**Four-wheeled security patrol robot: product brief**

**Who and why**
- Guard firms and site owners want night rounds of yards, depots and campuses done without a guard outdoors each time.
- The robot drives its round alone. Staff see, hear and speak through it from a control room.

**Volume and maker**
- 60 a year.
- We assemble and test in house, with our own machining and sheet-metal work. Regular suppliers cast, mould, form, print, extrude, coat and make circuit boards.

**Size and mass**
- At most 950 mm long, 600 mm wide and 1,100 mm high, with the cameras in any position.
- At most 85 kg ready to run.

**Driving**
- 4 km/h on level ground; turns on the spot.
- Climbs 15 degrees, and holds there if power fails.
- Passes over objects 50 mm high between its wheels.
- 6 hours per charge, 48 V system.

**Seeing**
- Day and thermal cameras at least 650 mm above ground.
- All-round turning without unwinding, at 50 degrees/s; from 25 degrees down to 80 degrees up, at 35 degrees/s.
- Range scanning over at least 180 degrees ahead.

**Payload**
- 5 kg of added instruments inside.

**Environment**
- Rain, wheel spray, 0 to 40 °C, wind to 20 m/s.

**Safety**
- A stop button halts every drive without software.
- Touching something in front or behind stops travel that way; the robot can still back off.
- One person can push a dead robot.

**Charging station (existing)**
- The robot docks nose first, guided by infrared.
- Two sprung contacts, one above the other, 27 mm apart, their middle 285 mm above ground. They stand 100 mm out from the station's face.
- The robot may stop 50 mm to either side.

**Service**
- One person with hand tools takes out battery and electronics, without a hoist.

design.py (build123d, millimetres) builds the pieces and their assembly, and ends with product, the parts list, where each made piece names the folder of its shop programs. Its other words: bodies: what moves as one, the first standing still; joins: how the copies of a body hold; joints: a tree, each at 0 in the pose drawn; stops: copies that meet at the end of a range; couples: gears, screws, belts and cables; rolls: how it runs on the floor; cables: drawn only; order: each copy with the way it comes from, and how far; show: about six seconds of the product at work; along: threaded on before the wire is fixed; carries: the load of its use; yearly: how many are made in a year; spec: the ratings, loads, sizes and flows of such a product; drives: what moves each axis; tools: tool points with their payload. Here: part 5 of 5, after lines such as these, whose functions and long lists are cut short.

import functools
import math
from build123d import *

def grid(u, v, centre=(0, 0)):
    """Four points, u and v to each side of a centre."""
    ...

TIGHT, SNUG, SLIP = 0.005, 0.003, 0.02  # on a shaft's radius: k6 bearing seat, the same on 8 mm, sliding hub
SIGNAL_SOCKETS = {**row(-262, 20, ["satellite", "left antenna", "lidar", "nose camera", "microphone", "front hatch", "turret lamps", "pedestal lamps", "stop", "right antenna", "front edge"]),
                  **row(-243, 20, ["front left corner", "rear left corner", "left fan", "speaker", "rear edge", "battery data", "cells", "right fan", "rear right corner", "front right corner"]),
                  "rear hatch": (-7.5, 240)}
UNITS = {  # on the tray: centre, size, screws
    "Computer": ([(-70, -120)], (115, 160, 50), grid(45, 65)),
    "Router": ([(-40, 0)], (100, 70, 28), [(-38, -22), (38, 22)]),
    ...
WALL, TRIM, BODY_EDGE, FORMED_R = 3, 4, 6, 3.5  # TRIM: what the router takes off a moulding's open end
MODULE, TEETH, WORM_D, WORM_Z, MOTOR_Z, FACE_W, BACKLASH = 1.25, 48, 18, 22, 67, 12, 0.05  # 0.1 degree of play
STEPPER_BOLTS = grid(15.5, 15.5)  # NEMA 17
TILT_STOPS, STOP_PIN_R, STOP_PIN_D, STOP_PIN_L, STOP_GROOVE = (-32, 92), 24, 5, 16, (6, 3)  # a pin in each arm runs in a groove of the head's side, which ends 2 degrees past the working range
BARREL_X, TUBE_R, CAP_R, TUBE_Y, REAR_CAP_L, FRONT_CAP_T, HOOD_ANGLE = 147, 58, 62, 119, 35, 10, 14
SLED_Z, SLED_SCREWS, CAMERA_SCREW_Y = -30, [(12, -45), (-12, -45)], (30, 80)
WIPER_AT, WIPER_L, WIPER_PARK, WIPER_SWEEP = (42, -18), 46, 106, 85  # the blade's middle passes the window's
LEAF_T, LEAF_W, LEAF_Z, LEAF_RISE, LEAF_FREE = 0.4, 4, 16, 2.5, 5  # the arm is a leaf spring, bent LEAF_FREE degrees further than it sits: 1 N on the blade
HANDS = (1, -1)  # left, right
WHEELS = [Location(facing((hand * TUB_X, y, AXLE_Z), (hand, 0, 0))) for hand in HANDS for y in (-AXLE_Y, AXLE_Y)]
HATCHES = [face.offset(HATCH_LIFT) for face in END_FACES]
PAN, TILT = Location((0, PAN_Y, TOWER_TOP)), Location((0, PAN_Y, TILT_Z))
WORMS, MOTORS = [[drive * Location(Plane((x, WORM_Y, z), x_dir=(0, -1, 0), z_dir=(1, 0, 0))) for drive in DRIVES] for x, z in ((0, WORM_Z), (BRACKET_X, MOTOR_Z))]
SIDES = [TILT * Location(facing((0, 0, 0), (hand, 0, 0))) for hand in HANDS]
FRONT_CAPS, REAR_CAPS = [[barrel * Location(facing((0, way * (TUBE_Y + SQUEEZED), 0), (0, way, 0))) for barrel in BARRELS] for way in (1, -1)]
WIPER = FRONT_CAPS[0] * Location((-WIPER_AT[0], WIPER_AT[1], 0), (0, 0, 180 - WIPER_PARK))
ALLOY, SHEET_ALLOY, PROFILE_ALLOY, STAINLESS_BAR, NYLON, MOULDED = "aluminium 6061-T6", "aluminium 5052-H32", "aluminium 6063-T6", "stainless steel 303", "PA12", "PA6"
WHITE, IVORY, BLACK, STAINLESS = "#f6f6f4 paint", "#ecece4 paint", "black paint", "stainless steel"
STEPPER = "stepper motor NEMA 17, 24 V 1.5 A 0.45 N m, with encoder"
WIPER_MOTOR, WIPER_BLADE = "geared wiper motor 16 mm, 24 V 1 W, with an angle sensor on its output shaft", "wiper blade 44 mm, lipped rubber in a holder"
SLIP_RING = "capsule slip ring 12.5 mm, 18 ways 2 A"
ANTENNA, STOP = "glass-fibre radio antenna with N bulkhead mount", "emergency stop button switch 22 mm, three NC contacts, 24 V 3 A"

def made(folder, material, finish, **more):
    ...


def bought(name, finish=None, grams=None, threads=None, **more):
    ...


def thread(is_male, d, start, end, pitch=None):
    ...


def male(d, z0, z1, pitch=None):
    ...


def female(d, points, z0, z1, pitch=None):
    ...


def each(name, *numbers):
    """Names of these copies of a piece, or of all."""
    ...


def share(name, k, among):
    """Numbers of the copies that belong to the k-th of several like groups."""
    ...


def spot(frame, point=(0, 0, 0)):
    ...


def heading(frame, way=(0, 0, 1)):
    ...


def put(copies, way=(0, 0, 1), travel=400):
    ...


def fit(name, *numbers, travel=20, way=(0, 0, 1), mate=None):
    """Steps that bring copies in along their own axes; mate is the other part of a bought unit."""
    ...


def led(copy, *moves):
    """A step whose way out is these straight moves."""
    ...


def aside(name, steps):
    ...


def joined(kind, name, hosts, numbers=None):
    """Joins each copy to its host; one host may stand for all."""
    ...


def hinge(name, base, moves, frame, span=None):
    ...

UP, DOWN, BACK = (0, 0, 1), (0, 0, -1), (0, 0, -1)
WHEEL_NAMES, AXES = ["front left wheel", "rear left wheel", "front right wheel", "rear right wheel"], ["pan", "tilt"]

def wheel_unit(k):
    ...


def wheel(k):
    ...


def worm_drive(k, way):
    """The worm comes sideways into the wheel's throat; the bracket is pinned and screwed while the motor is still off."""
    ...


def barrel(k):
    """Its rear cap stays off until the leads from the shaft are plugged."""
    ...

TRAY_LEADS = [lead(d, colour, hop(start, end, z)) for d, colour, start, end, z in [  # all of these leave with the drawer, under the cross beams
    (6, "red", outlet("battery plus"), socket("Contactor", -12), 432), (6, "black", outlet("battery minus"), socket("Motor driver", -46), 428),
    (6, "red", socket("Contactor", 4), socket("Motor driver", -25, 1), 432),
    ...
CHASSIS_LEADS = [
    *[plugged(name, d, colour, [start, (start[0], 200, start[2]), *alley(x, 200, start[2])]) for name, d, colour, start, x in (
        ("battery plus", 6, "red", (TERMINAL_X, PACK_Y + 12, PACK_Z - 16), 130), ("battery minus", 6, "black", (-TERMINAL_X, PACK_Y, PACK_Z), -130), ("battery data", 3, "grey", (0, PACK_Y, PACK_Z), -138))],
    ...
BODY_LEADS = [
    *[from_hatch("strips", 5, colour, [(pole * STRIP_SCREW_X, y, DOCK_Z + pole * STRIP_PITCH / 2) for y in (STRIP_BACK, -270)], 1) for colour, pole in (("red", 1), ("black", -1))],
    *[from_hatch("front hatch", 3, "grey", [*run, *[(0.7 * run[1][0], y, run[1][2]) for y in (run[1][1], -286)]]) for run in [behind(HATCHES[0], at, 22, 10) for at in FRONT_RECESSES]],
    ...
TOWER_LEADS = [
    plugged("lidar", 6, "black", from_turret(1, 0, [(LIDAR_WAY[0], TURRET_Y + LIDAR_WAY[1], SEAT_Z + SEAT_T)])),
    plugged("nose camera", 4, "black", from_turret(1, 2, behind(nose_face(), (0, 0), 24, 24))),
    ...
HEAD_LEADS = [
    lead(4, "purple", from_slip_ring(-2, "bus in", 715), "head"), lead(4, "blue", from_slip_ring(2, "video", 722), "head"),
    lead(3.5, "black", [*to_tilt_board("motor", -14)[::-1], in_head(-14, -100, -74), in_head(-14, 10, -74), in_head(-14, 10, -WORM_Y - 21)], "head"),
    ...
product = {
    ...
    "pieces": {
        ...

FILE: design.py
        "Rear hatch": made("rear_hatch", "ABS", WHITE),
        "Hatch screw": bought("ISO7380 M4x12", STAINLESS),
        "Hem screw": bought("ISO7380 M3x12", STAINLESS),
        "Strip carrier": made("strip_carrier", "acetal (POM)", "black plastic"),
        "Charging strip": made("charging_strip", "copper", "copper"),
        "Terminal seal": made("terminal_seal", "foam", "black rubber"),
        "Strip terminal": made("strip_terminal", "brass C360", "brass"),
        "Strip screw": bought("ISO4762 M4x16", STAINLESS),
        "Dock receiver": bought("infrared docking sensor 8 mm, 5 V 0.1 W", "light grey plastic", 4),
        "Front sonar": bought("ultrasonic sensor 16 mm, 5 V 0.1 W", "#2a62b8 plastic", 12),
        "Rear sonar": bought("ultrasonic sensor 42 mm, 5 V 0.1 W", "#2a72d0 plastic", 35),
        "Front cup": made("front_cup", NYLON, "black plastic"),
        "Rear cup": made("rear_cup", NYLON, "black plastic"),
        "Corner sensor": bought("infrared range sensor 8 mm, 5 V 0.2 W", "black plastic", 5),
        "Antenna base": bought(ANTENNA, "chrome", 140, male(16, 0, -20, 1)),
        "Antenna": bought(ANTENNA, "grey plastic", 60),
        "Antenna seat": made("antenna_seat", NYLON, WHITE),
        "Antenna backing": made("antenna_backing", NYLON, "white plastic"),
        "Antenna nut": bought("panel nut M16 x 1", "brass", 5, female(16, [(0, 0)], 0, 4, 1)),
        "Main switch": bought("rotary main switch M19, 48 V 10 A, with a spring-return position past off that closes a second contact, 24 V 4 A", "black plastic", 40, male(19, 0, -14, 1)),
        "Main switch nut": bought("panel nut M19 x 1", "brass", 6, female(19, [(0, 0)], 0, 4, 1)),
        "Satellite antenna": bought("GNSS antenna, M12 stud", "white plastic", 70, male(12, 0, -16, 1)),
        "Satellite nut": bought("panel nut M12 x 1", "brass", 4, female(12, [(0, 0)], 0, 4, 1)),
        "Stop switch": bought(STOP, "dark grey plastic", 45, male(22, 0, -14, 1)),
        "Stop button": bought(STOP, "red plastic", 15),
        "Stop nut": bought("panel nut M22 x 1", "black plastic", 3, female(22, [(0, 0)], 0, 5, 1)),
        "Lidar post": made("lidar_post", SHEET_ALLOY, "aluminium"),
        "Post nut": bought("CLINCH M4"),
        "Tower screw": bought("ISO4762 M5x12", STAINLESS),
        "Turret gasket": made("turret_gasket", "foam", "light grey rubber"),
        "Pedestal gasket": made("pedestal_gasket", "foam", "light grey rubber"),
        "Stop washer": bought("spacer washer 4.3 x 12 x 2", STAINLESS, 1.6, material="stainless steel 304"),
        "Pedestal washer": bought("spacer washer 4.3 x 12 x 2", STAINLESS, 1.6, material="stainless steel 304"),
        "Turret": made("turret", MOULDED, WHITE),
        "Insert": bought("INSERT M3x3"),
        "Foot plate": made("foot_plate", PROFILE_ALLOY, "aluminium"),
        "Wing screw": bought("ISO4762 M4x25", STAINLESS),
        "Wing plug": made("wing_plug", "silicone", "white rubber"),
        "Skirt screw": bought("ISO7380 M3x10", STAINLESS),
        "Nose camera": bought("wide-angle camera M36, 12 V 2 W", "black plastic", 70, male(36, -WALL, 6, 1)),
        "Bezel": made("bezel", "brass C360", "chrome", threads=female(36, [(0, 0)], 0, 7, 1)),
        "Name plate": made("name_plate", "stainless steel 304", "#6e6e70 paint"),
        "Name plate screw": bought("ISO7380 M3x6", STAINLESS),
        "Microphone": bought("microphone capsule 10 mm, 5 V", "black plastic", 2),
        "Grille": made("grille", "stainless steel 304", "#6e6e70 paint"),
        "Marker lamp": bought("LED marker lamp 12 mm, 24 V 0.5 W", "grey plastic", 6),
        "Lidar seat": made("lidar_seat", SHEET_ALLOY, BLACK),
        "Seat spacer": bought("spacer sleeve 4.3 x 8 x 5", STAINLESS, 1.4, material="stainless steel 304"),
        "Seat seal": made("seat_seal", "foam", "black rubber"),
        "Lidar seal": made("lidar_seal", "foam", "black rubber"),
        "Seat screw": bought("ISO10642 M4x16", STAINLESS),
        "Lidar": bought("16-line lidar sensor, 12 V 9 W", "#0c0e14 plastic", 870),
        "Lidar screw": bought("ISO7380 M3x8", "blackened steel"),
        "Lidar cap": made("lidar_cap", NYLON, WHITE),
        "Glare disc": made("glare_disc", "acrylic", "black plastic"),
        "Cap screw": bought("TAPPING 2.9x13", STAINLESS),
        "Pedestal": made("pedestal", MOULDED, WHITE),
        "Foot bar": made("foot_bar", PROFILE_ALLOY, "aluminium"),
        "Pedestal screw": bought("ISO4762 M4x20", STAINLESS),
        "Pedestal plug": made("pedestal_plug", "silicone", "light grey rubber"),
        "Neck seal": bought("V-ring seal VA-100", "black rubber", 14, material="rubber EPDM"),
        "Cover frame": made("cover_frame", SHEET_ALLOY, "aluminium"),
        "Cover nut": bought("CLINCH M3"),
        "Cover gasket": made("cover_gasket", "foam", "light grey rubber"),
        "Cover": made("cover", SHEET_ALLOY, WHITE),
        "Cover screw": bought("ISO7380 M3x12", STAINLESS),
        "Head tower": made("head_tower", SHEET_ALLOY, "aluminium"),
        "Tower wall": made("tower_wall", SHEET_ALLOY, "aluminium"),
        "Wall nut": bought("CLINCH M4"),
        "Wall screw": bought("ISO7380 M4x8", STAINLESS),
        "Pan base": made("pan_base", ALLOY, "dark grey anodised aluminium"),
        "Base screw": bought("ISO4762 M6x12", STAINLESS),
        "Pan bearing outer": bought("BEARING 6005"),
        "Pan bearing inner": bought("BEARING 6005"),
        "Pan spacer": made("pan_spacer", STAINLESS_BAR, STAINLESS),
        "Pan seal": bought("shaft seal 50 x 62 x 7", "black rubber", 12, material="rubber NBR"),
        "Pan spindle": made("pan_spindle", STAINLESS_BAR, STAINLESS),
        "Dowel": bought("ISO2338 4x12"),
        "Lock nut": bought("self-locking lock nut KMK 5, M25 x 1.5", "steel", 35, female(25 - 2 * SLIP, [(0, 0)], 0, 9, 1.5)),
        "Ring bracket": made("ring_bracket", SHEET_ALLOY, "aluminium"),
        "Ring bracket screw": bought("ISO4762 M3x12", STAINLESS),
        "Slip ring stator": bought(SLIP_RING, "black plastic", 12),
        "Slip ring rotor": bought(SLIP_RING, "black plastic", 2),
        "Drive ring": made("drive_ring", "foam", "black rubber"),
        "Slip ring screw": bought("ISO4762 M2.5x5", STAINLESS),
        "Worm wheel": bought("throated worm wheel, module 1.25, 48 teeth, right hand, bore 25 H7", "bronze", 290, material="phosphor bronze"),
        "Tolerance ring": bought("tolerance ring 25 x 12 for overload, slips at 14 to 20 N m", STAINLESS, 2.5, material="stainless spring steel 301", flexible=True),
        "Hub spacer": made("hub_spacer", STAINLESS_BAR, STAINLESS),
        "Hub screw": bought("ISO4026 M4x6", STAINLESS),
        "Magnet": bought("MAGNET 4x2"),
        "Home sensor": bought("Hall home sensor, 5 V", "black plastic", 4),
        "Home screw": bought("ISO4762 M3x10", STAINLESS),
        "Worm bracket": made("worm_bracket", ALLOY, "aluminium"),
        "Bracket screw": bought("ISO4762 M5x16", STAINLESS),
        "Bracket pin": bought("ISO2338 4x16"),
        "Worm": made("worm", "alloy steel 42CrMo4", "steel"),
        "Worm bearing outer": bought("BEARING 608"),
        "Worm bearing inner": bought("BEARING 608"),
        "Worm shim": bought("shim rings DIN 988 16 x 22, stacked to 0.5", "steel", 0.7, material="spring steel"),
        "Motor plate": made("motor_plate", SHEET_ALLOY, "aluminium"),
        "Motor plate screw": bought("ISO7380 M4x10", STAINLESS),
        "Stepper": bought(STEPPER, BLACK, 430, female(3, STEPPER_BOLTS, 0, -5.5)),
        "Stepper rotor": bought(STEPPER, "steel", 5),
        "Stepper screw": bought("ISO7380 M3x6", STAINLESS),
        "Worm pulley": bought("timing pulley GT2 30 teeth, bore 8", "aluminium", 12, [thread(False, 3, (4, 0, 8.5), (11.3, 0, 8.5))]),
        "Motor pulley": bought("timing pulley GT2 20 teeth, bore 5", "aluminium", 6, [thread(False, 3, (2.5, 0, 8.5), (8.1, 0, 8.5))]),
        "Pulley screw": bought("ISO4026 M3x6", STAINLESS),
        "Belt": bought("timing belt GT2 140 x 6", "black rubber", 2, material="rubber CR"),
        "Head housing": made("head_housing", PROFILE_ALLOY, IVORY),
        "Side pin": bought("ISO2338 4x12", STAINLESS),
        "Service gasket": made("service_gasket", "foam", "light grey rubber"),
        "Service plate": made("service_plate", SHEET_ALLOY, IVORY),
        "Service screw": bought("ISO7380 M2.5x6", STAINLESS),
        "Vent": bought("membrane breather M8", STAINLESS, 6, male(8, 0, -6)),
        "Head gasket": made("head_gasket", "foam", "black rubber"),
        "Drive side": made("drive_side", ALLOY, IVORY),
        "Board side": made("board_side", ALLOY, IVORY),
        "Side screw": bought("ISO7380 M4x12", STAINLESS),
        "Tilt bearing outer": bought("BEARING 6805"),
        "Tilt bearing inner": bought("BEARING 6805"),
        "Tilt seal": bought("shaft seal 25 x 35 x 4", "black rubber", 4, material="rubber NBR"),
        "Tilt shaft": made("tilt_shaft", STAINLESS_BAR, STAINLESS),
        "Barrel arm": made("barrel_arm", ALLOY, IVORY),
        "Arm screw": bought("ISO4762 M4x16", STAINLESS),
        "Pinch screw": bought("ISO4762 M5x30", STAINLESS),
        "Stop pin": bought("ISO2338 5x16", STAINLESS),
        "Left barrel": made("left_barrel", PROFILE_ALLOY, IVORY),
        "Right barrel": made("right_barrel", PROFILE_ALLOY, IVORY),
        "Shaft ring": bought("ORING 19x1.5"),
        "Barrel gasket": made("barrel_gasket", "rubber EPDM", "light grey rubber"),
        "Rear cap": made("rear_cap", ALLOY, IVORY),
        "Rear cap screw": bought("ISO4762 M3x40", STAINLESS),
        "Camera cap": made("camera_cap", ALLOY, IVORY),
        "Thermal cap": made("thermal_cap", ALLOY, IVORY),
        "Front cap screw": bought("ISO7380 M3x16", STAINLESS),
        "Camera window": bought("tinted optical glass window 72 x 3", "#20302e plastic", 30, material="glass"),
        "Window ring": made("window_ring", ALLOY, "black anodised aluminium"),
        "Thermal window": bought("germanium window 56 x 2", "#7c8884 plastic", 26, material="glass"),
        "Camera sled": made("camera_sled", SHEET_ALLOY, "aluminium"),
        "Sled screw": bought("ISO7380 M3x8", STAINLESS),
        "Tail nut": bought("CLINCH M3"),
        "Tail screw": bought("ISO7380 M3x8", STAINLESS),
        "Zoom camera": bought("zoom camera module 30x, 24 V 6 W", BLACK, 320, female(3, [(0, y) for y in CAMERA_SCREW_Y], SLED_Z, SLED_Z + 6)),
        "Thermal camera": bought("thermal camera module 640 x 512, 24 V 3 W", BLACK, 280, female(3, [(0, y) for y in CAMERA_SCREW_Y], SLED_Z, SLED_Z + 6)),
        "Camera screw": bought("ISO7380 M3x6", STAINLESS),
        "Sunshield": made("sunshield", SHEET_ALLOY, IVORY),
        "Shield screw": bought("ISO7380 M3x6", STAINLESS),
        "Spotlight": bought("LED spotlight 50 mm, 24 V 6 W", IVORY, 220),
        "Sound pickup": bought("outdoor microphone 50 mm, 24 V 0.5 W", IVORY, 180),
        "Lamp screw": bought("ISO7380 M4x8", STAINLESS),
        "Gland": bought("GLAND M12", "light grey plastic"),
        "Wiper motor": bought(WIPER_MOTOR, "steel", 40, male(8, 0, 10, 0.75)),
        "Wiper shaft": bought(WIPER_MOTOR, "steel", 1.8, male(3, LEAF_Z + 0.35, 22)),
        "Wiper arm": made("wiper_arm", "stainless spring steel 301", STAINLESS, flexible=True),
        "Wiper nut": bought("ISO10511 M3", STAINLESS),
        "Blade holder": bought(WIPER_BLADE, "black plastic", 0.6, material="acetal (POM)"),
        "Blade pin": bought("ISO2338 1.5x8", STAINLESS),
        "Wiper blade": bought(WIPER_BLADE, "black rubber", 0.2, material="rubber EPDM"),
    },
    "bodies": {
        "frame": ["Tub-1"],
        **{name: [*each("Wheel bearing inner", k, k + 4), *each("Rim screw", *share("Rim screw", k, 4)),
                  *[f"{piece}-{k}" for piece in ("Axle", "Axle spacer", "Seal sleeve", "Key", "Gearmotor shaft", "Rim", "Tyre", "Rim ring", "Wheel washer", "Wheel nut")]] for k, name in enumerate(WHEEL_NAMES, 1)},
        "head": [*[copy for piece in ("Pan spindle", "Pan bearing inner", "Pan spacer", "Dowel", "Lock nut", "Slip ring rotor", "Drive ring", "Head housing", "Side pin", "Service gasket", "Service plate", "Service screw", "Vent", "Head gasket", "Drive side",
                                      "Board side", "Side screw", "Tilt bearing outer", "Tilt seal") for copy in each(piece)],
                 "Worm wheel-1", "Tolerance ring-1", "Hub spacer-1", "Hub screw-1", "Magnet-1", *each("Worm bearing outer", 2, 4), *each("Board screw", 9, 10, 11, 12),
                 *[copy for piece in ("Axis board", "Home sensor", "Home screw", "Worm bracket", "Bracket screw", "Bracket pin", "Worm shim", "Motor plate", "Motor plate screw", "Stepper", "Stepper screw", "Belt") for copy in each(piece, *share(piece, 2, 2))]],
        "barrels": ["Worm wheel-2", "Tolerance ring-2", "Hub spacer-2", "Hub screw-2", "Magnet-2",
                    *[copy for piece in ("Tilt shaft", "Tilt bearing inner", "Barrel arm", "Shaft ring", "Arm screw", "Pinch screw", "Stop pin", "Left barrel", "Right barrel", "Barrel gasket", "Rear cap", "Rear cap screw", "Camera cap", "Thermal cap",
                                         "Front cap screw", "Camera window", "Window ring", "Thermal window", "Camera sled", "Sled screw", "Tail nut", "Tail screw", "Zoom camera", "Thermal camera", "Camera screw", "Sunshield", "Shield screw", "Spotlight",
                                         "Sound pickup", "Lamp screw", "Gland", "Wiper motor") for copy in each(piece)]],
        **{f"{axis} worm": [f"Worm-{k}", f"Worm pulley-{k}", f"Pulley screw-{k}", *each("Worm bearing inner", k, k + 2)] for k, axis in enumerate(AXES, 1)},
        **{f"{axis} rotor": [f"Stepper rotor-{k}", f"Motor pulley-{k}", f"Pulley screw-{k + 2}"] for k, axis in enumerate(AXES, 1)},
        "wiper": ["Wiper shaft-1", "Wiper arm-1", "Wiper nut-1", "Blade holder-1", "Wiper blade-1", "Blade pin-1"]},
    # Every screw without a locking nut, set screws too, goes in with a thread locker that also seals it; the wheel nuts take 40 N m. The seams of the tub and of the lidar's cap
    #   get a sealant that doesn't set. The pan wheel's lock nut is run up by hand and locked by its own screw, so that the wheel can slip.
    # The frames of hatches and covers are bedded in a butyl sealant that doesn't set, and glued with elastic MS polymer only over the middle 20 mm of their top edge, so that the nylon can shrink and swell on them.
    "joins": [
        *[join for piece, host in (("Frame nut", 2 * each("Frame side")), ("Bumper nut", each("Corner angle")), ("Bumper small nut", "Tub-1"), ("Hood nut", "Tub-1"), ("Duct nut", "Battery floor-1"), ("Tab nut", "Battery floor-1"),
                                   ("Tower nut", ["Bridge-1", "Bridge-1", *each("Cross beam")]), ("Wall nut", each("Tower wall")), ("Neck seal", "Pan base-1"),
                                   ("Bracket pin", ["Pan base-1", "Drive side-1"]), ("Side pin", "Head housing-1"), ("Worm wheel", each("Tolerance ring")), ("Tail nut", each("Camera sled")), ("Cover nut", each("Cover frame")),
                                   ("Stop pin", each("Barrel arm")), ("Blade pin", "Blade holder-1"),
                                   ("Deck nut", "Bridge-1"), ("Bridge nut", ["Bridge-1", "Bridge-1", *each("Cross beam")]), ("Tray nut", each("Tray rail")), ("Drawer nut", "Tray-1"), ("Post nut", each("Lidar post")), ("Standoff", "Tray-1"), ("Hatch nut", each("Hatch frame")), ("Hem nut", each("Hatch frame")),
                                   ("Wheel bearing outer", 2 * each("Wheel housing")), ("Wheel bearing inner", 2 * each("Axle")), ("Axle seal", each("Wheel housing")),
                                   ("Pan bearing outer", "Pan base-1"), ("Pan bearing inner", "Pan spindle-1"), ("Pan seal", "Pan base-1"), ("Dowel", "Pan spindle-1"),
                                   ("Worm bearing outer", 2 * each("Worm bracket")), ("Worm bearing inner", 2 * each("Worm")), ("Tilt bearing outer", ["Drive side-1", "Board side-1"]),
                                   ("Tilt seal", ["Drive side-1", "Board side-1"]), ("Insert", "Turret-1"),  # inserts are pressed in hot
                                   ("Wing plug", "Turret-1"), ("Pedestal plug", "Pedestal-1")) for join in joined("press", piece, host)],
        *joined("snap", "Circlip", [*each("Wheel housing"), "Pan base-1"]), *joined("snap", "Tolerance ring", ["Pan spindle-1", "Tilt shaft-1"]), *joined("snap", "Floor grommet", "Battery floor-1"),
        *joined("clamp", "Barrel arm", "Tilt shaft-1"),
        ["Tilt bearing inner-1", "Tilt shaft-1", "glue"],  # retaining compound makes this the shaft's locating bearing; the other one floats
        *[join for piece, host in (("Safety edge", each("Bumper plate")), ("Edge cap", each("Safety edge")), ("Front cup", "Body-1"), ("Rear cup", "Body-1"), ("Hatch frame", "Body-1"), ("Antenna backing", "Body-1"), ("Corner seal", "Body-1"),
                                   ("Hatch seal", each("Hatch frame")), ("Cover frame", ["Turret-1", "Pedestal-1"]), ("Cover gasket", each("Cover frame")), ("Microphone", "Turret-1"),
                                   ("Grille", "Turret-1"), ("Glare disc", "Lidar cap-1"), ("Magnet", each("Hub spacer")), ("Drive ring", "Pan spindle-1"), ("Slip ring rotor", "Drive ring-1"), ("Camera window", "Camera cap-1"),
                                   ("Window ring", "Thermal cap-1"), ("Thermal window", "Window ring-1"), ("Dock receiver", ["Front hatch-1", "Front hatch-1", "Rear hatch-1"]), ("Front sonar", "Front hatch-1"),
                                   ("Rear sonar", "Rear hatch-1"), ("Corner sensor", each("Front cup") + each("Rear cup")), ("Marker lamp", ["Turret-1", "Pedestal-1"])) for join in joined("glue", piece, host)]],

    "joints": [
        *[{**hinge(name, "frame", name, frame), "axis": [1, 0, 0]} for name, frame in zip(WHEEL_NAMES, WHEELS)],
        hinge("pan", "frame", "head", PAN), hinge("tilt", "head", "barrels", SIDES[0], list(TILT_STOPS)), hinge("wiper", "barrels", "wiper", WIPER, [-WIPER_SWEEP, 0]),
        *[hinge(f"{axis} {part}", base, f"{axis} {part}", frames[k]) for k, (axis, base) in enumerate(zip(AXES, ("frame", "head"))) for part, frames in (("worm", WORMS), ("rotor", MOTORS))]],
    "stops": [{"joint": "tilt", "at": angle, "between": ["Stop pin-1", "Drive side-1"]} for angle in TILT_STOPS],
    # Pan and tilt have no brake: their worms, of 4 degrees lead, lock themselves. The worms are hardened and polished, and run in the wheels' throats in a clinging gear grease.
    # A push on a barrel slips the wheel on its tolerance ring at 14 to 20 N m: above the drive's 10, and within the 700 N of thrust that the worm's bearing takes.
    # Pan is endless; the controller keeps the tilt between -30 and 90 degrees, and reverses and parks the wiper by its motor's angle sensor.
    "couples": [couple for k, axis in enumerate(AXES, 1) for couple in (
        {"follows": f"{axis} worm", "drive": axis, "ratio": -TEETH, "between": [f"Worm-{k}", f"Worm wheel-{k}"]},
        {"follows": f"{axis} rotor", "drive": f"{axis} worm", "between": [f"Motor pulley-{k}", f"Worm pulley-{k}"], "belt": f"Belt-{k}"})],
    # The wheels' brakes give 18 N m at the wheel, and the drivers brake no harder: three times what a slope of 15 degrees asks, and too little to tip the robot on it.
    "drives": [
        *[{"joint": name, "by": [f"Gearmotor-{k}", f"Gearmotor shaft-{k}"], "rated": 17, "peak": 40, "speed": 600, "brake": True} for k, name in enumerate(WHEEL_NAMES, 1)],  # 0.64 N m, 1.5 at 12 A, x 30 x 0.9
        *[{"joint": axis, "by": [f"Stepper-{k}", f"Stepper rotor-{k}"], "rated": 6, "peak": 10, "speed": speed} for k, (axis, speed) in enumerate(zip(AXES, (60, 40)), 1)],  # 0.22 N m at speed, 0.35 slowly, x 72 x 0.4
        {"joint": "wiper", "by": ["Wiper motor-1", "Wiper shaft-1"], "rated": 0.2, "peak": 0.4, "speed": 120}],
    "tools": [{"on": "Camera cap-1", "at": spot(FRONT_CAPS[0], (0, 0, FRONT_CAP_T)), "payload_kg": 0.5}],
    "rolls": {"along": [0, -1, 0], "wheels": [[name, f"Tyre-{k}"] for k, name in enumerate(WHEEL_NAMES, 1)]},
    "carries": [{"on": ["Tray-1"], "newtons": 50}],  # added instruments
    # Rails: 48 V 40 A from the battery through the fuse on its terminal; the contactor passes it to both motor drivers, a 10 A fuse and the main switch to the converters for 24 V 6 A and 12 V 8 A,
    #   and to the resistor that precharges the drivers. The controller board and each axis board make their own 5 V 1 A and 3.3 V.
    # Behind its 5 A fuse the controller board fuses each branch that leaves it: 2 A for the brakes, the head's motors and the head's cameras, 0.5 A for the stop circuit, and for fans and lamps.
    # Charging: the plus strip reaches the battery through the charge relay, its diode and the other 10 A fuse, so the strips are dead off the dock. The relay's coil lies across the strips, so the dock
    #   alone closes it, also on a flat or switched-off robot. Its signal contact tells the controller board; the battery's own board ends the charge, and its RS-485 lead (grey) goes to the computer.
    # Wheel motors (12 A peak), their encoders and their brakes (24 V 0.3 A): one hybrid cable each (orange), which parts on the tray for the front or rear driver and the controller board's brake relay.
    # Stop button (yellow): its first contact feeds the coils of the contactor, the brake relay and the relay of the 24 V rail for pan, tilt and wiper; its second the drivers' safe-torque-off inputs;
    #   its third the brakes' release. So it cuts all seven drives and closes the brakes without any software.
    # Safety edges (yellow): the front one feeds the drivers' forward limit inputs, the rear one their reverse ones. A pressed edge stops the wheels that way, and the robot can back off.
    # Brake release (red): held past off against its spring, the main switch on the deck puts the brakes on the release cells (24 V), so that one who walks beside a dead robot can push it.
    #   Letting go, or the stop button, closes them.
    # CAN (purple) is one line: 120 ohm on the controller board, computer, front driver, rear driver, pan board, slip ring, and the tilt board with its 120 ohm switched in.
    # Fans and marker lamps: 24 V outputs of the controller board. Sonars, dock receivers and corner sensors: its ten divided analogue inputs; inertial unit: its serial port (grey).
    # Lidar and antennas: the router, 12 V. Nose camera, microphone and speaker: the computer, 12 V.
    # Pan stepper (1.5 A), encoder and home sensor: the axis board on the tray. Both 24 V rails (on doubled ways), CAN and both cameras' Ethernet (blue) pass that board and the slip ring.
    #   Its zoom and thermal sockets each have a lead to a port of the router, which takes the two pairs and leaves the supply pins unwired.
    # Tilt stepper (1.5 A), encoder, home sensor, wiper with its sensor, spotlight and both cameras: the axis board in the head, the last four through the tilt shaft, in leads with a 2 mm pitch plug
    #   at each end. The sound pickup feeds the thermal camera.
    # Leads that run side by side are drawn as one cable, and their plugs and the ties that hold them every 100 mm are left out
    "cables": TRAY_LEADS + CHASSIS_LEADS + BODY_LEADS + TOWER_LEADS + HEAD_LEADS,
    # The tray is wired and tested on the bench and slides in last. Each lead is then plugged from below, 40 to 90 mm inside the front hatch; the pan unit's go to its board inside the rear hatch.
    # Each hatch comes 270 mm off on its own leads, and is set down while they are plugged or unplugged.
    # The battery slides out through the rear hatch. Eight frame screws free the chassis with its motors, whose plugs pass the floor's grommets; a safety edge is unplugged from outside.
    # Air: the fans blow through the ducts onto the tray; it sinks round the tray's ends, past battery and motors, and leaves by the tub's floor. 24 m3/h carry off 75 W at a rise of 9 K.
    #   A filter mat is changed from outside, with its hood's two screws.
    # The barrels' leads are drawn through the tilt shaft and plugged to the board on the bench; the slip ring's two plugs go in from the open side. A barrel comes off with its rear cap and pinch screw.
    "order": [
        *[step for k in range(1, 5) for step in wheel_unit(k) + wheel(k)],
        *fit("Tub"), *fit("Bumper small nut"), *fit("Hood nut"), *[step for k in range(1, 5) for step in aside(f"corner {k}", [*fit("Corner angle", k), *fit("Bumper nut", k)]) + put(f"@corner {k}", UP, 40)],
        *fit("Tow eye"), *fit("Tow eye nut"),
        *[step for k in range(1, 5) for step in put(f"@wheel unit {k}", heading(WHEELS[k - 1]), 40)], *fit("Housing screw"),
        *fit("Fan"), *fit("Fan screw"), *fit("Filter mat"), *fit("Inlet hood"), *fit("Hood screw"), *fit("Signal socket", 1, 2), *fit("Signal nut", 1, 2), *fit("Speaker", travel=130), *fit("Speaker screw"),
        *[{"put": [f"Gearmotor-{k}", f"Gearmotor shaft-{k}"], "path": [heading(WHEELS[k - 1], (0, 0, -24)), [0, 0, 120]]} for k in range(1, 5)], *fit("Gearbox screw", travel=25),
        *aside("floor", [*fit("Battery floor"), *fit("Duct nut"), *fit("Tab nut"), *fit("Floor grommet"), *fit("Battery runner"), *fit("Runner screw"), *fit("Release cells"), *fit("Cells screw")]),
        *put("@floor", UP, 40), *fit("Air duct", travel=100), *fit("Duct screw"), *fit("Battery"), *fit("Battery screw"), *fit("Fuse"), *fit("Fuse screw"),
        *aside("tray", [*fit("Tray"), *fit("Drawer nut"), *fit("Standoff", way=BACK), *[step for name in ("Signal socket", "Signal nut") for step in fit(name, *range(3, len(SIGNAL_SOCKETS) + 3))],
                        *fit("Power socket", travel=30), *fit("Power nut", travel=25), *[step for name in UNITS for step in fit(name)], *fit("Unit screw"),
                        *fit("Controller board"), *fit("Axis board", 1), *fit("Board screw", *range(1, 9))]),
        *[step for k in (1, 2) for step in aside(f"beam {k}", [*fit("Cross beam", k), *fit("Tower nut", 2 * k + 3, 2 * k + 4), *fit("Bridge nut", 2 * k + 3, 2 * k + 4)])],
        *[step for k in (1, 2) for step in aside(f"rail {k}", [*fit("Tray rail", k), *fit("Tray nut", *share("Tray nut", k, 2))])],
        *aside("bridge", [*fit("Bridge"), *fit("Tower nut", 1, 2, 3, 4), *fit("Deck nut"), *fit("Bridge nut", 1, 2, 3, 4), *put("@beam 1", DOWN, 40), *put("@beam 2", DOWN, 40),
                          *fit("Frame side", way=(1, 0, 0)), *fit("Frame nut"), *fit("Bridge screw"),
                          *put("@rail 1", (-1, 0, 0), 20), *put("@rail 2", (1, 0, 0), 20), *fit("Tray screw")]), *put("@bridge", UP, 180), *fit("Splash plate", way=(1, 0, 0), travel=40), *fit("Frame screw"),
        *aside("body", [
            *fit("Body"), *[step for k, way in ((1, 1), (2, -1)) for step in aside(f"frame {k}", [*fit("Hatch frame", k), *fit("Hatch nut", *share("Hatch nut", k, 2)), *fit("Hem nut", *share("Hem nut", k, 2))])
                            + led(f"@frame {k}", (0, 2 * way, -2), (0, 70 * way, 0), (0, 0, -330))],
            *[step for k, (x, _) in enumerate(grid(1, 1), 1) for step in led(f"Corner seal-{k}", (-125 * x, 0, 0), (0, 0, -50))],
            *fit("Front cup", way=(0, -1, 0), travel=90), *fit("Rear cup", way=(0, 1, 0), travel=90), *fit("Corner sensor", travel=100), *fit("Antenna seat"), *fit("Antenna base", mate="Antenna", travel=30),
            *[step for k, hand in enumerate(HANDS, 1) for copy in (f"Antenna backing-{k}", f"Antenna nut-{k}") for step in led(copy, (0, 0, -30), (-120 * hand, 0, 0), (0, 0, -220))],
            *fit("Main switch", travel=40), *fit("Main switch nut", travel=35),
            *fit("Satellite antenna"), *fit("Satellite nut"), *fit("Stop switch", mate="Stop button", travel=50), *fit("Stop nut", travel=42)]),
        *put("@body", UP, 330), *[step for k, (hand, way) in enumerate(((1, 1), (1, -1), (-1, -1), (-1, 1)), 1) for step in led(f"Tab shim-{k}", (0, 0, 22), (-20 * hand, 0, 0), (0, 25 * way, 0), (-60 * hand, 0, 0), (0, 80 * way, 0))],
        *fit("Tab washer"), *fit("Tab screw"),
        *[step for k in (1, 2) for step in aside(f"post {k}", [*fit("Lidar post", k), *fit("Post nut", *share("Post nut", k, 2))]) + put(f"@post {k}", UP, 20)], *fit("Tower screw", 1, 2, 3, 4),
        *[step for k in (1, 2) for step in aside(f"cover frame {k}", [*fit("Cover frame", k), *fit("Cover nut", *share("Cover nut", k, 2))])],
        *aside("turret", [*fit("Turret"), *led("@cover frame 1", (0, -25, 0), (0, 0, -170)), *[step for k, hand in enumerate(HANDS, 1) for step in led(f"Foot plate-{k}", (-110 * hand, 0, 0), (0, 0, -30))], *fit("Skirt screw", 1, 2, 3, 4),
                          *fit("Nose camera", way=BACK), *fit("Bezel"), *fit("Microphone"), *fit("Grille"), *fit("Insert"), *fit("Name plate"), *fit("Name plate screw"), *fit("Marker lamp", 1, 2)]),
        *fit("Turret gasket", travel=290), *fit("Pedestal gasket"), *fit("Stop washer"), *fit("Pedestal washer"), *put("@turret", UP, 290), *fit("Wing screw", travel=70), *fit("Wing plug", travel=30),
        *fit("Seat spacer", travel=70), *fit("Seat seal", travel=70), *fit("Lidar seat", travel=70), *fit("Seat screw"), *fit("Lidar seal", travel=70), *fit("Lidar", travel=80), *fit("Lidar screw"),
        *aside("cap", [*fit("Lidar cap"), *fit("Glare disc", way=DOWN)]), *put("@cap", UP, 30), *fit("Cap screw"),
        *[step for k in (1, 2) for step in aside(f"wall {k}", [*fit("Tower wall", k), *fit("Wall nut", *share("Wall nut", k, 2))])],
        *[step for k in (1, 2) for step in aside(f"collar {k}", [*fit("Hub spacer", k), *fit("Magnet", k)])],
        *aside("pan unit", [
            *fit("Pan base"), *fit("Pan bearing outer", 1, mate="Pan bearing inner", travel=90), *fit("Pan spacer", travel=80), *fit("Pan bearing outer", 2, mate="Pan bearing inner", travel=40), *fit("Circlip", 5, travel=30),
            *fit("Pan seal"), *fit("Pan spindle", travel=130), *fit("Dowel"), *fit("Head tower", way=DOWN, travel=50), *fit("Base screw"),
            *fit("Home sensor", 1), *fit("Home screw", 1), *put("@collar 1", DOWN, 50), *fit("Hub screw", 1), *fit("Tolerance ring", 1, travel=35), *fit("Worm wheel", 1, travel=50), *fit("Lock nut", 1),
            *worm_drive(1, [(0, 8, 0), (0, 0, -140)]), *fit("Drive ring", way=DOWN), *fit("Ring bracket", way=DOWN, travel=90), *fit("Ring bracket screw"),
            *fit("Slip ring stator", mate="Slip ring rotor", way=DOWN, travel=40), *fit("Slip ring screw"), *put("@wall 1", (1, 0, 0), 40), *put("@wall 2", (-1, 0, 0), 40), *fit("Wall screw")]),
        *put("@pan unit", UP, 30), *fit("Tower screw", 5, 6, 7, 8),
        *aside("pedestal", [*fit("Pedestal"), *led("@cover frame 2", (0, 30, 0), (0, 0, -150)), *[step for k, hand in enumerate(HANDS, 1) for step in led(f"Foot bar-{k}", (-60 * hand, 0, 0), (0, 0, -30))], *fit("Skirt screw", 5, 6, 7, 8),
                            *fit("Marker lamp", 3, 4)]),
        *put("@pedestal", UP, 240), *fit("Pedestal screw", travel=70), *fit("Pedestal plug", travel=45), *fit("Neck seal", travel=40),
        *fit("Cover gasket"), *fit("Cover"), *fit("Cover screw"),
        *aside("housing", [*fit("Head housing"), *fit("Side pin")]), *put("@housing", UP, 30), *led("Lock nut-2", (0, 0, 15), (110, 0, 0)), *fit("Head gasket", 1), *fit("Head gasket", 2, way=BACK),
        *aside("tilt shaft", [*fit("Tilt shaft"), *fit("Tolerance ring", 2, way=BACK, travel=80), *fit("Worm wheel", 2, way=BACK, travel=85), *put("@collar 2", (1, 0, 0), 65), *fit("Hub screw", 2)]),
        *aside("tilt unit", [
            *fit("Drive side"), *fit("Tilt bearing outer", 1, mate="Tilt bearing inner", way=BACK), *fit("Home sensor", 2), *fit("Home screw", 2), *put("@tilt shaft", (-1, 0, 0), 60), *fit("Tilt seal", 1, travel=40),
            *worm_drive(2, [(0, 0, -60)]), *fit("Axis board", 2), *fit("Board screw", 9, 10, 11, 12)]),
        *put("@tilt unit", (1, 0, 0), 190),
        *aside("board side", [*fit("Board side"), *fit("Tilt bearing outer", 2, mate="Tilt bearing inner", way=BACK)]),
        *put("@board side", (-1, 0, 0), 50), *fit("Tilt seal", 2, travel=40), *fit("Side screw"), *fit("Service gasket"), *fit("Service plate"), *fit("Service screw"), *fit("Vent"), *fit("Shaft ring"),
        *[step for k, hand in enumerate(HANDS, 1) for step in barrel(k) + put(f"@barrel {k}", (hand, 0, 0), 35)], *fit("Pinch screw", travel=35),
        *fit("Barrel gasket", 3, 4), *fit("Rear cap"), *fit("Rear cap screw", travel=45),
        *put("@tray", (0, -1, 0), 590), *fit("Drawer screw"),
        *aside("front hatch", [*fit("Front hatch"), *fit("Strip carrier"), *fit("Charging strip"), *fit("Terminal seal", way=BACK), *fit("Strip terminal"), *fit("Strip screw"),
                               *fit("Dock receiver", 1, 2, travel=30), *fit("Front sonar", travel=30)]),
        *aside("rear hatch", [*fit("Rear hatch"), *fit("Dock receiver", 3, travel=30), *fit("Rear sonar", travel=30)]),
        *fit("Hatch seal"), *put("@front hatch", list(HATCHES[0].z_dir), 40), *put("@rear hatch", list(HATCHES[1].z_dir), 40), *fit("Hatch screw"), *fit("Hem screw"),
        *[step for k in range(1, 5) for step in put(f"@wheel {k}", heading(WHEELS[k - 1]), 100)], *fit("Wheel washer"), *fit("Wheel nut"),
        *fit("Bumper plate", way=(0, 1, 0), travel=40), *fit("Bumper bolt"), *fit("Bumper screw"), *put("Safety edge-1", (0, -1, 0), 30), *put("Safety edge-2", (0, 1, 0), 30), *fit("Edge cap")],
    "show": [
        {"move": {"roll": 400}, "seconds": 1.5}, {"move": {"pan": 180, "tilt": 20}, "seconds": 1.5}, {"move": {"tilt": 60, "wiper": -WIPER_SWEEP}, "seconds": 1},
        {"move": {"tilt": -25, "wiper": 0, "pan": 120}, "seconds": 1}, {"move": {"roll": 0, "pan": 0, "tilt": 0}, "seconds": 1.5}],
    "spec": {"grams": 70000, "size": [814, 526, 871], "volts": 48, "run_hours": 6},
}
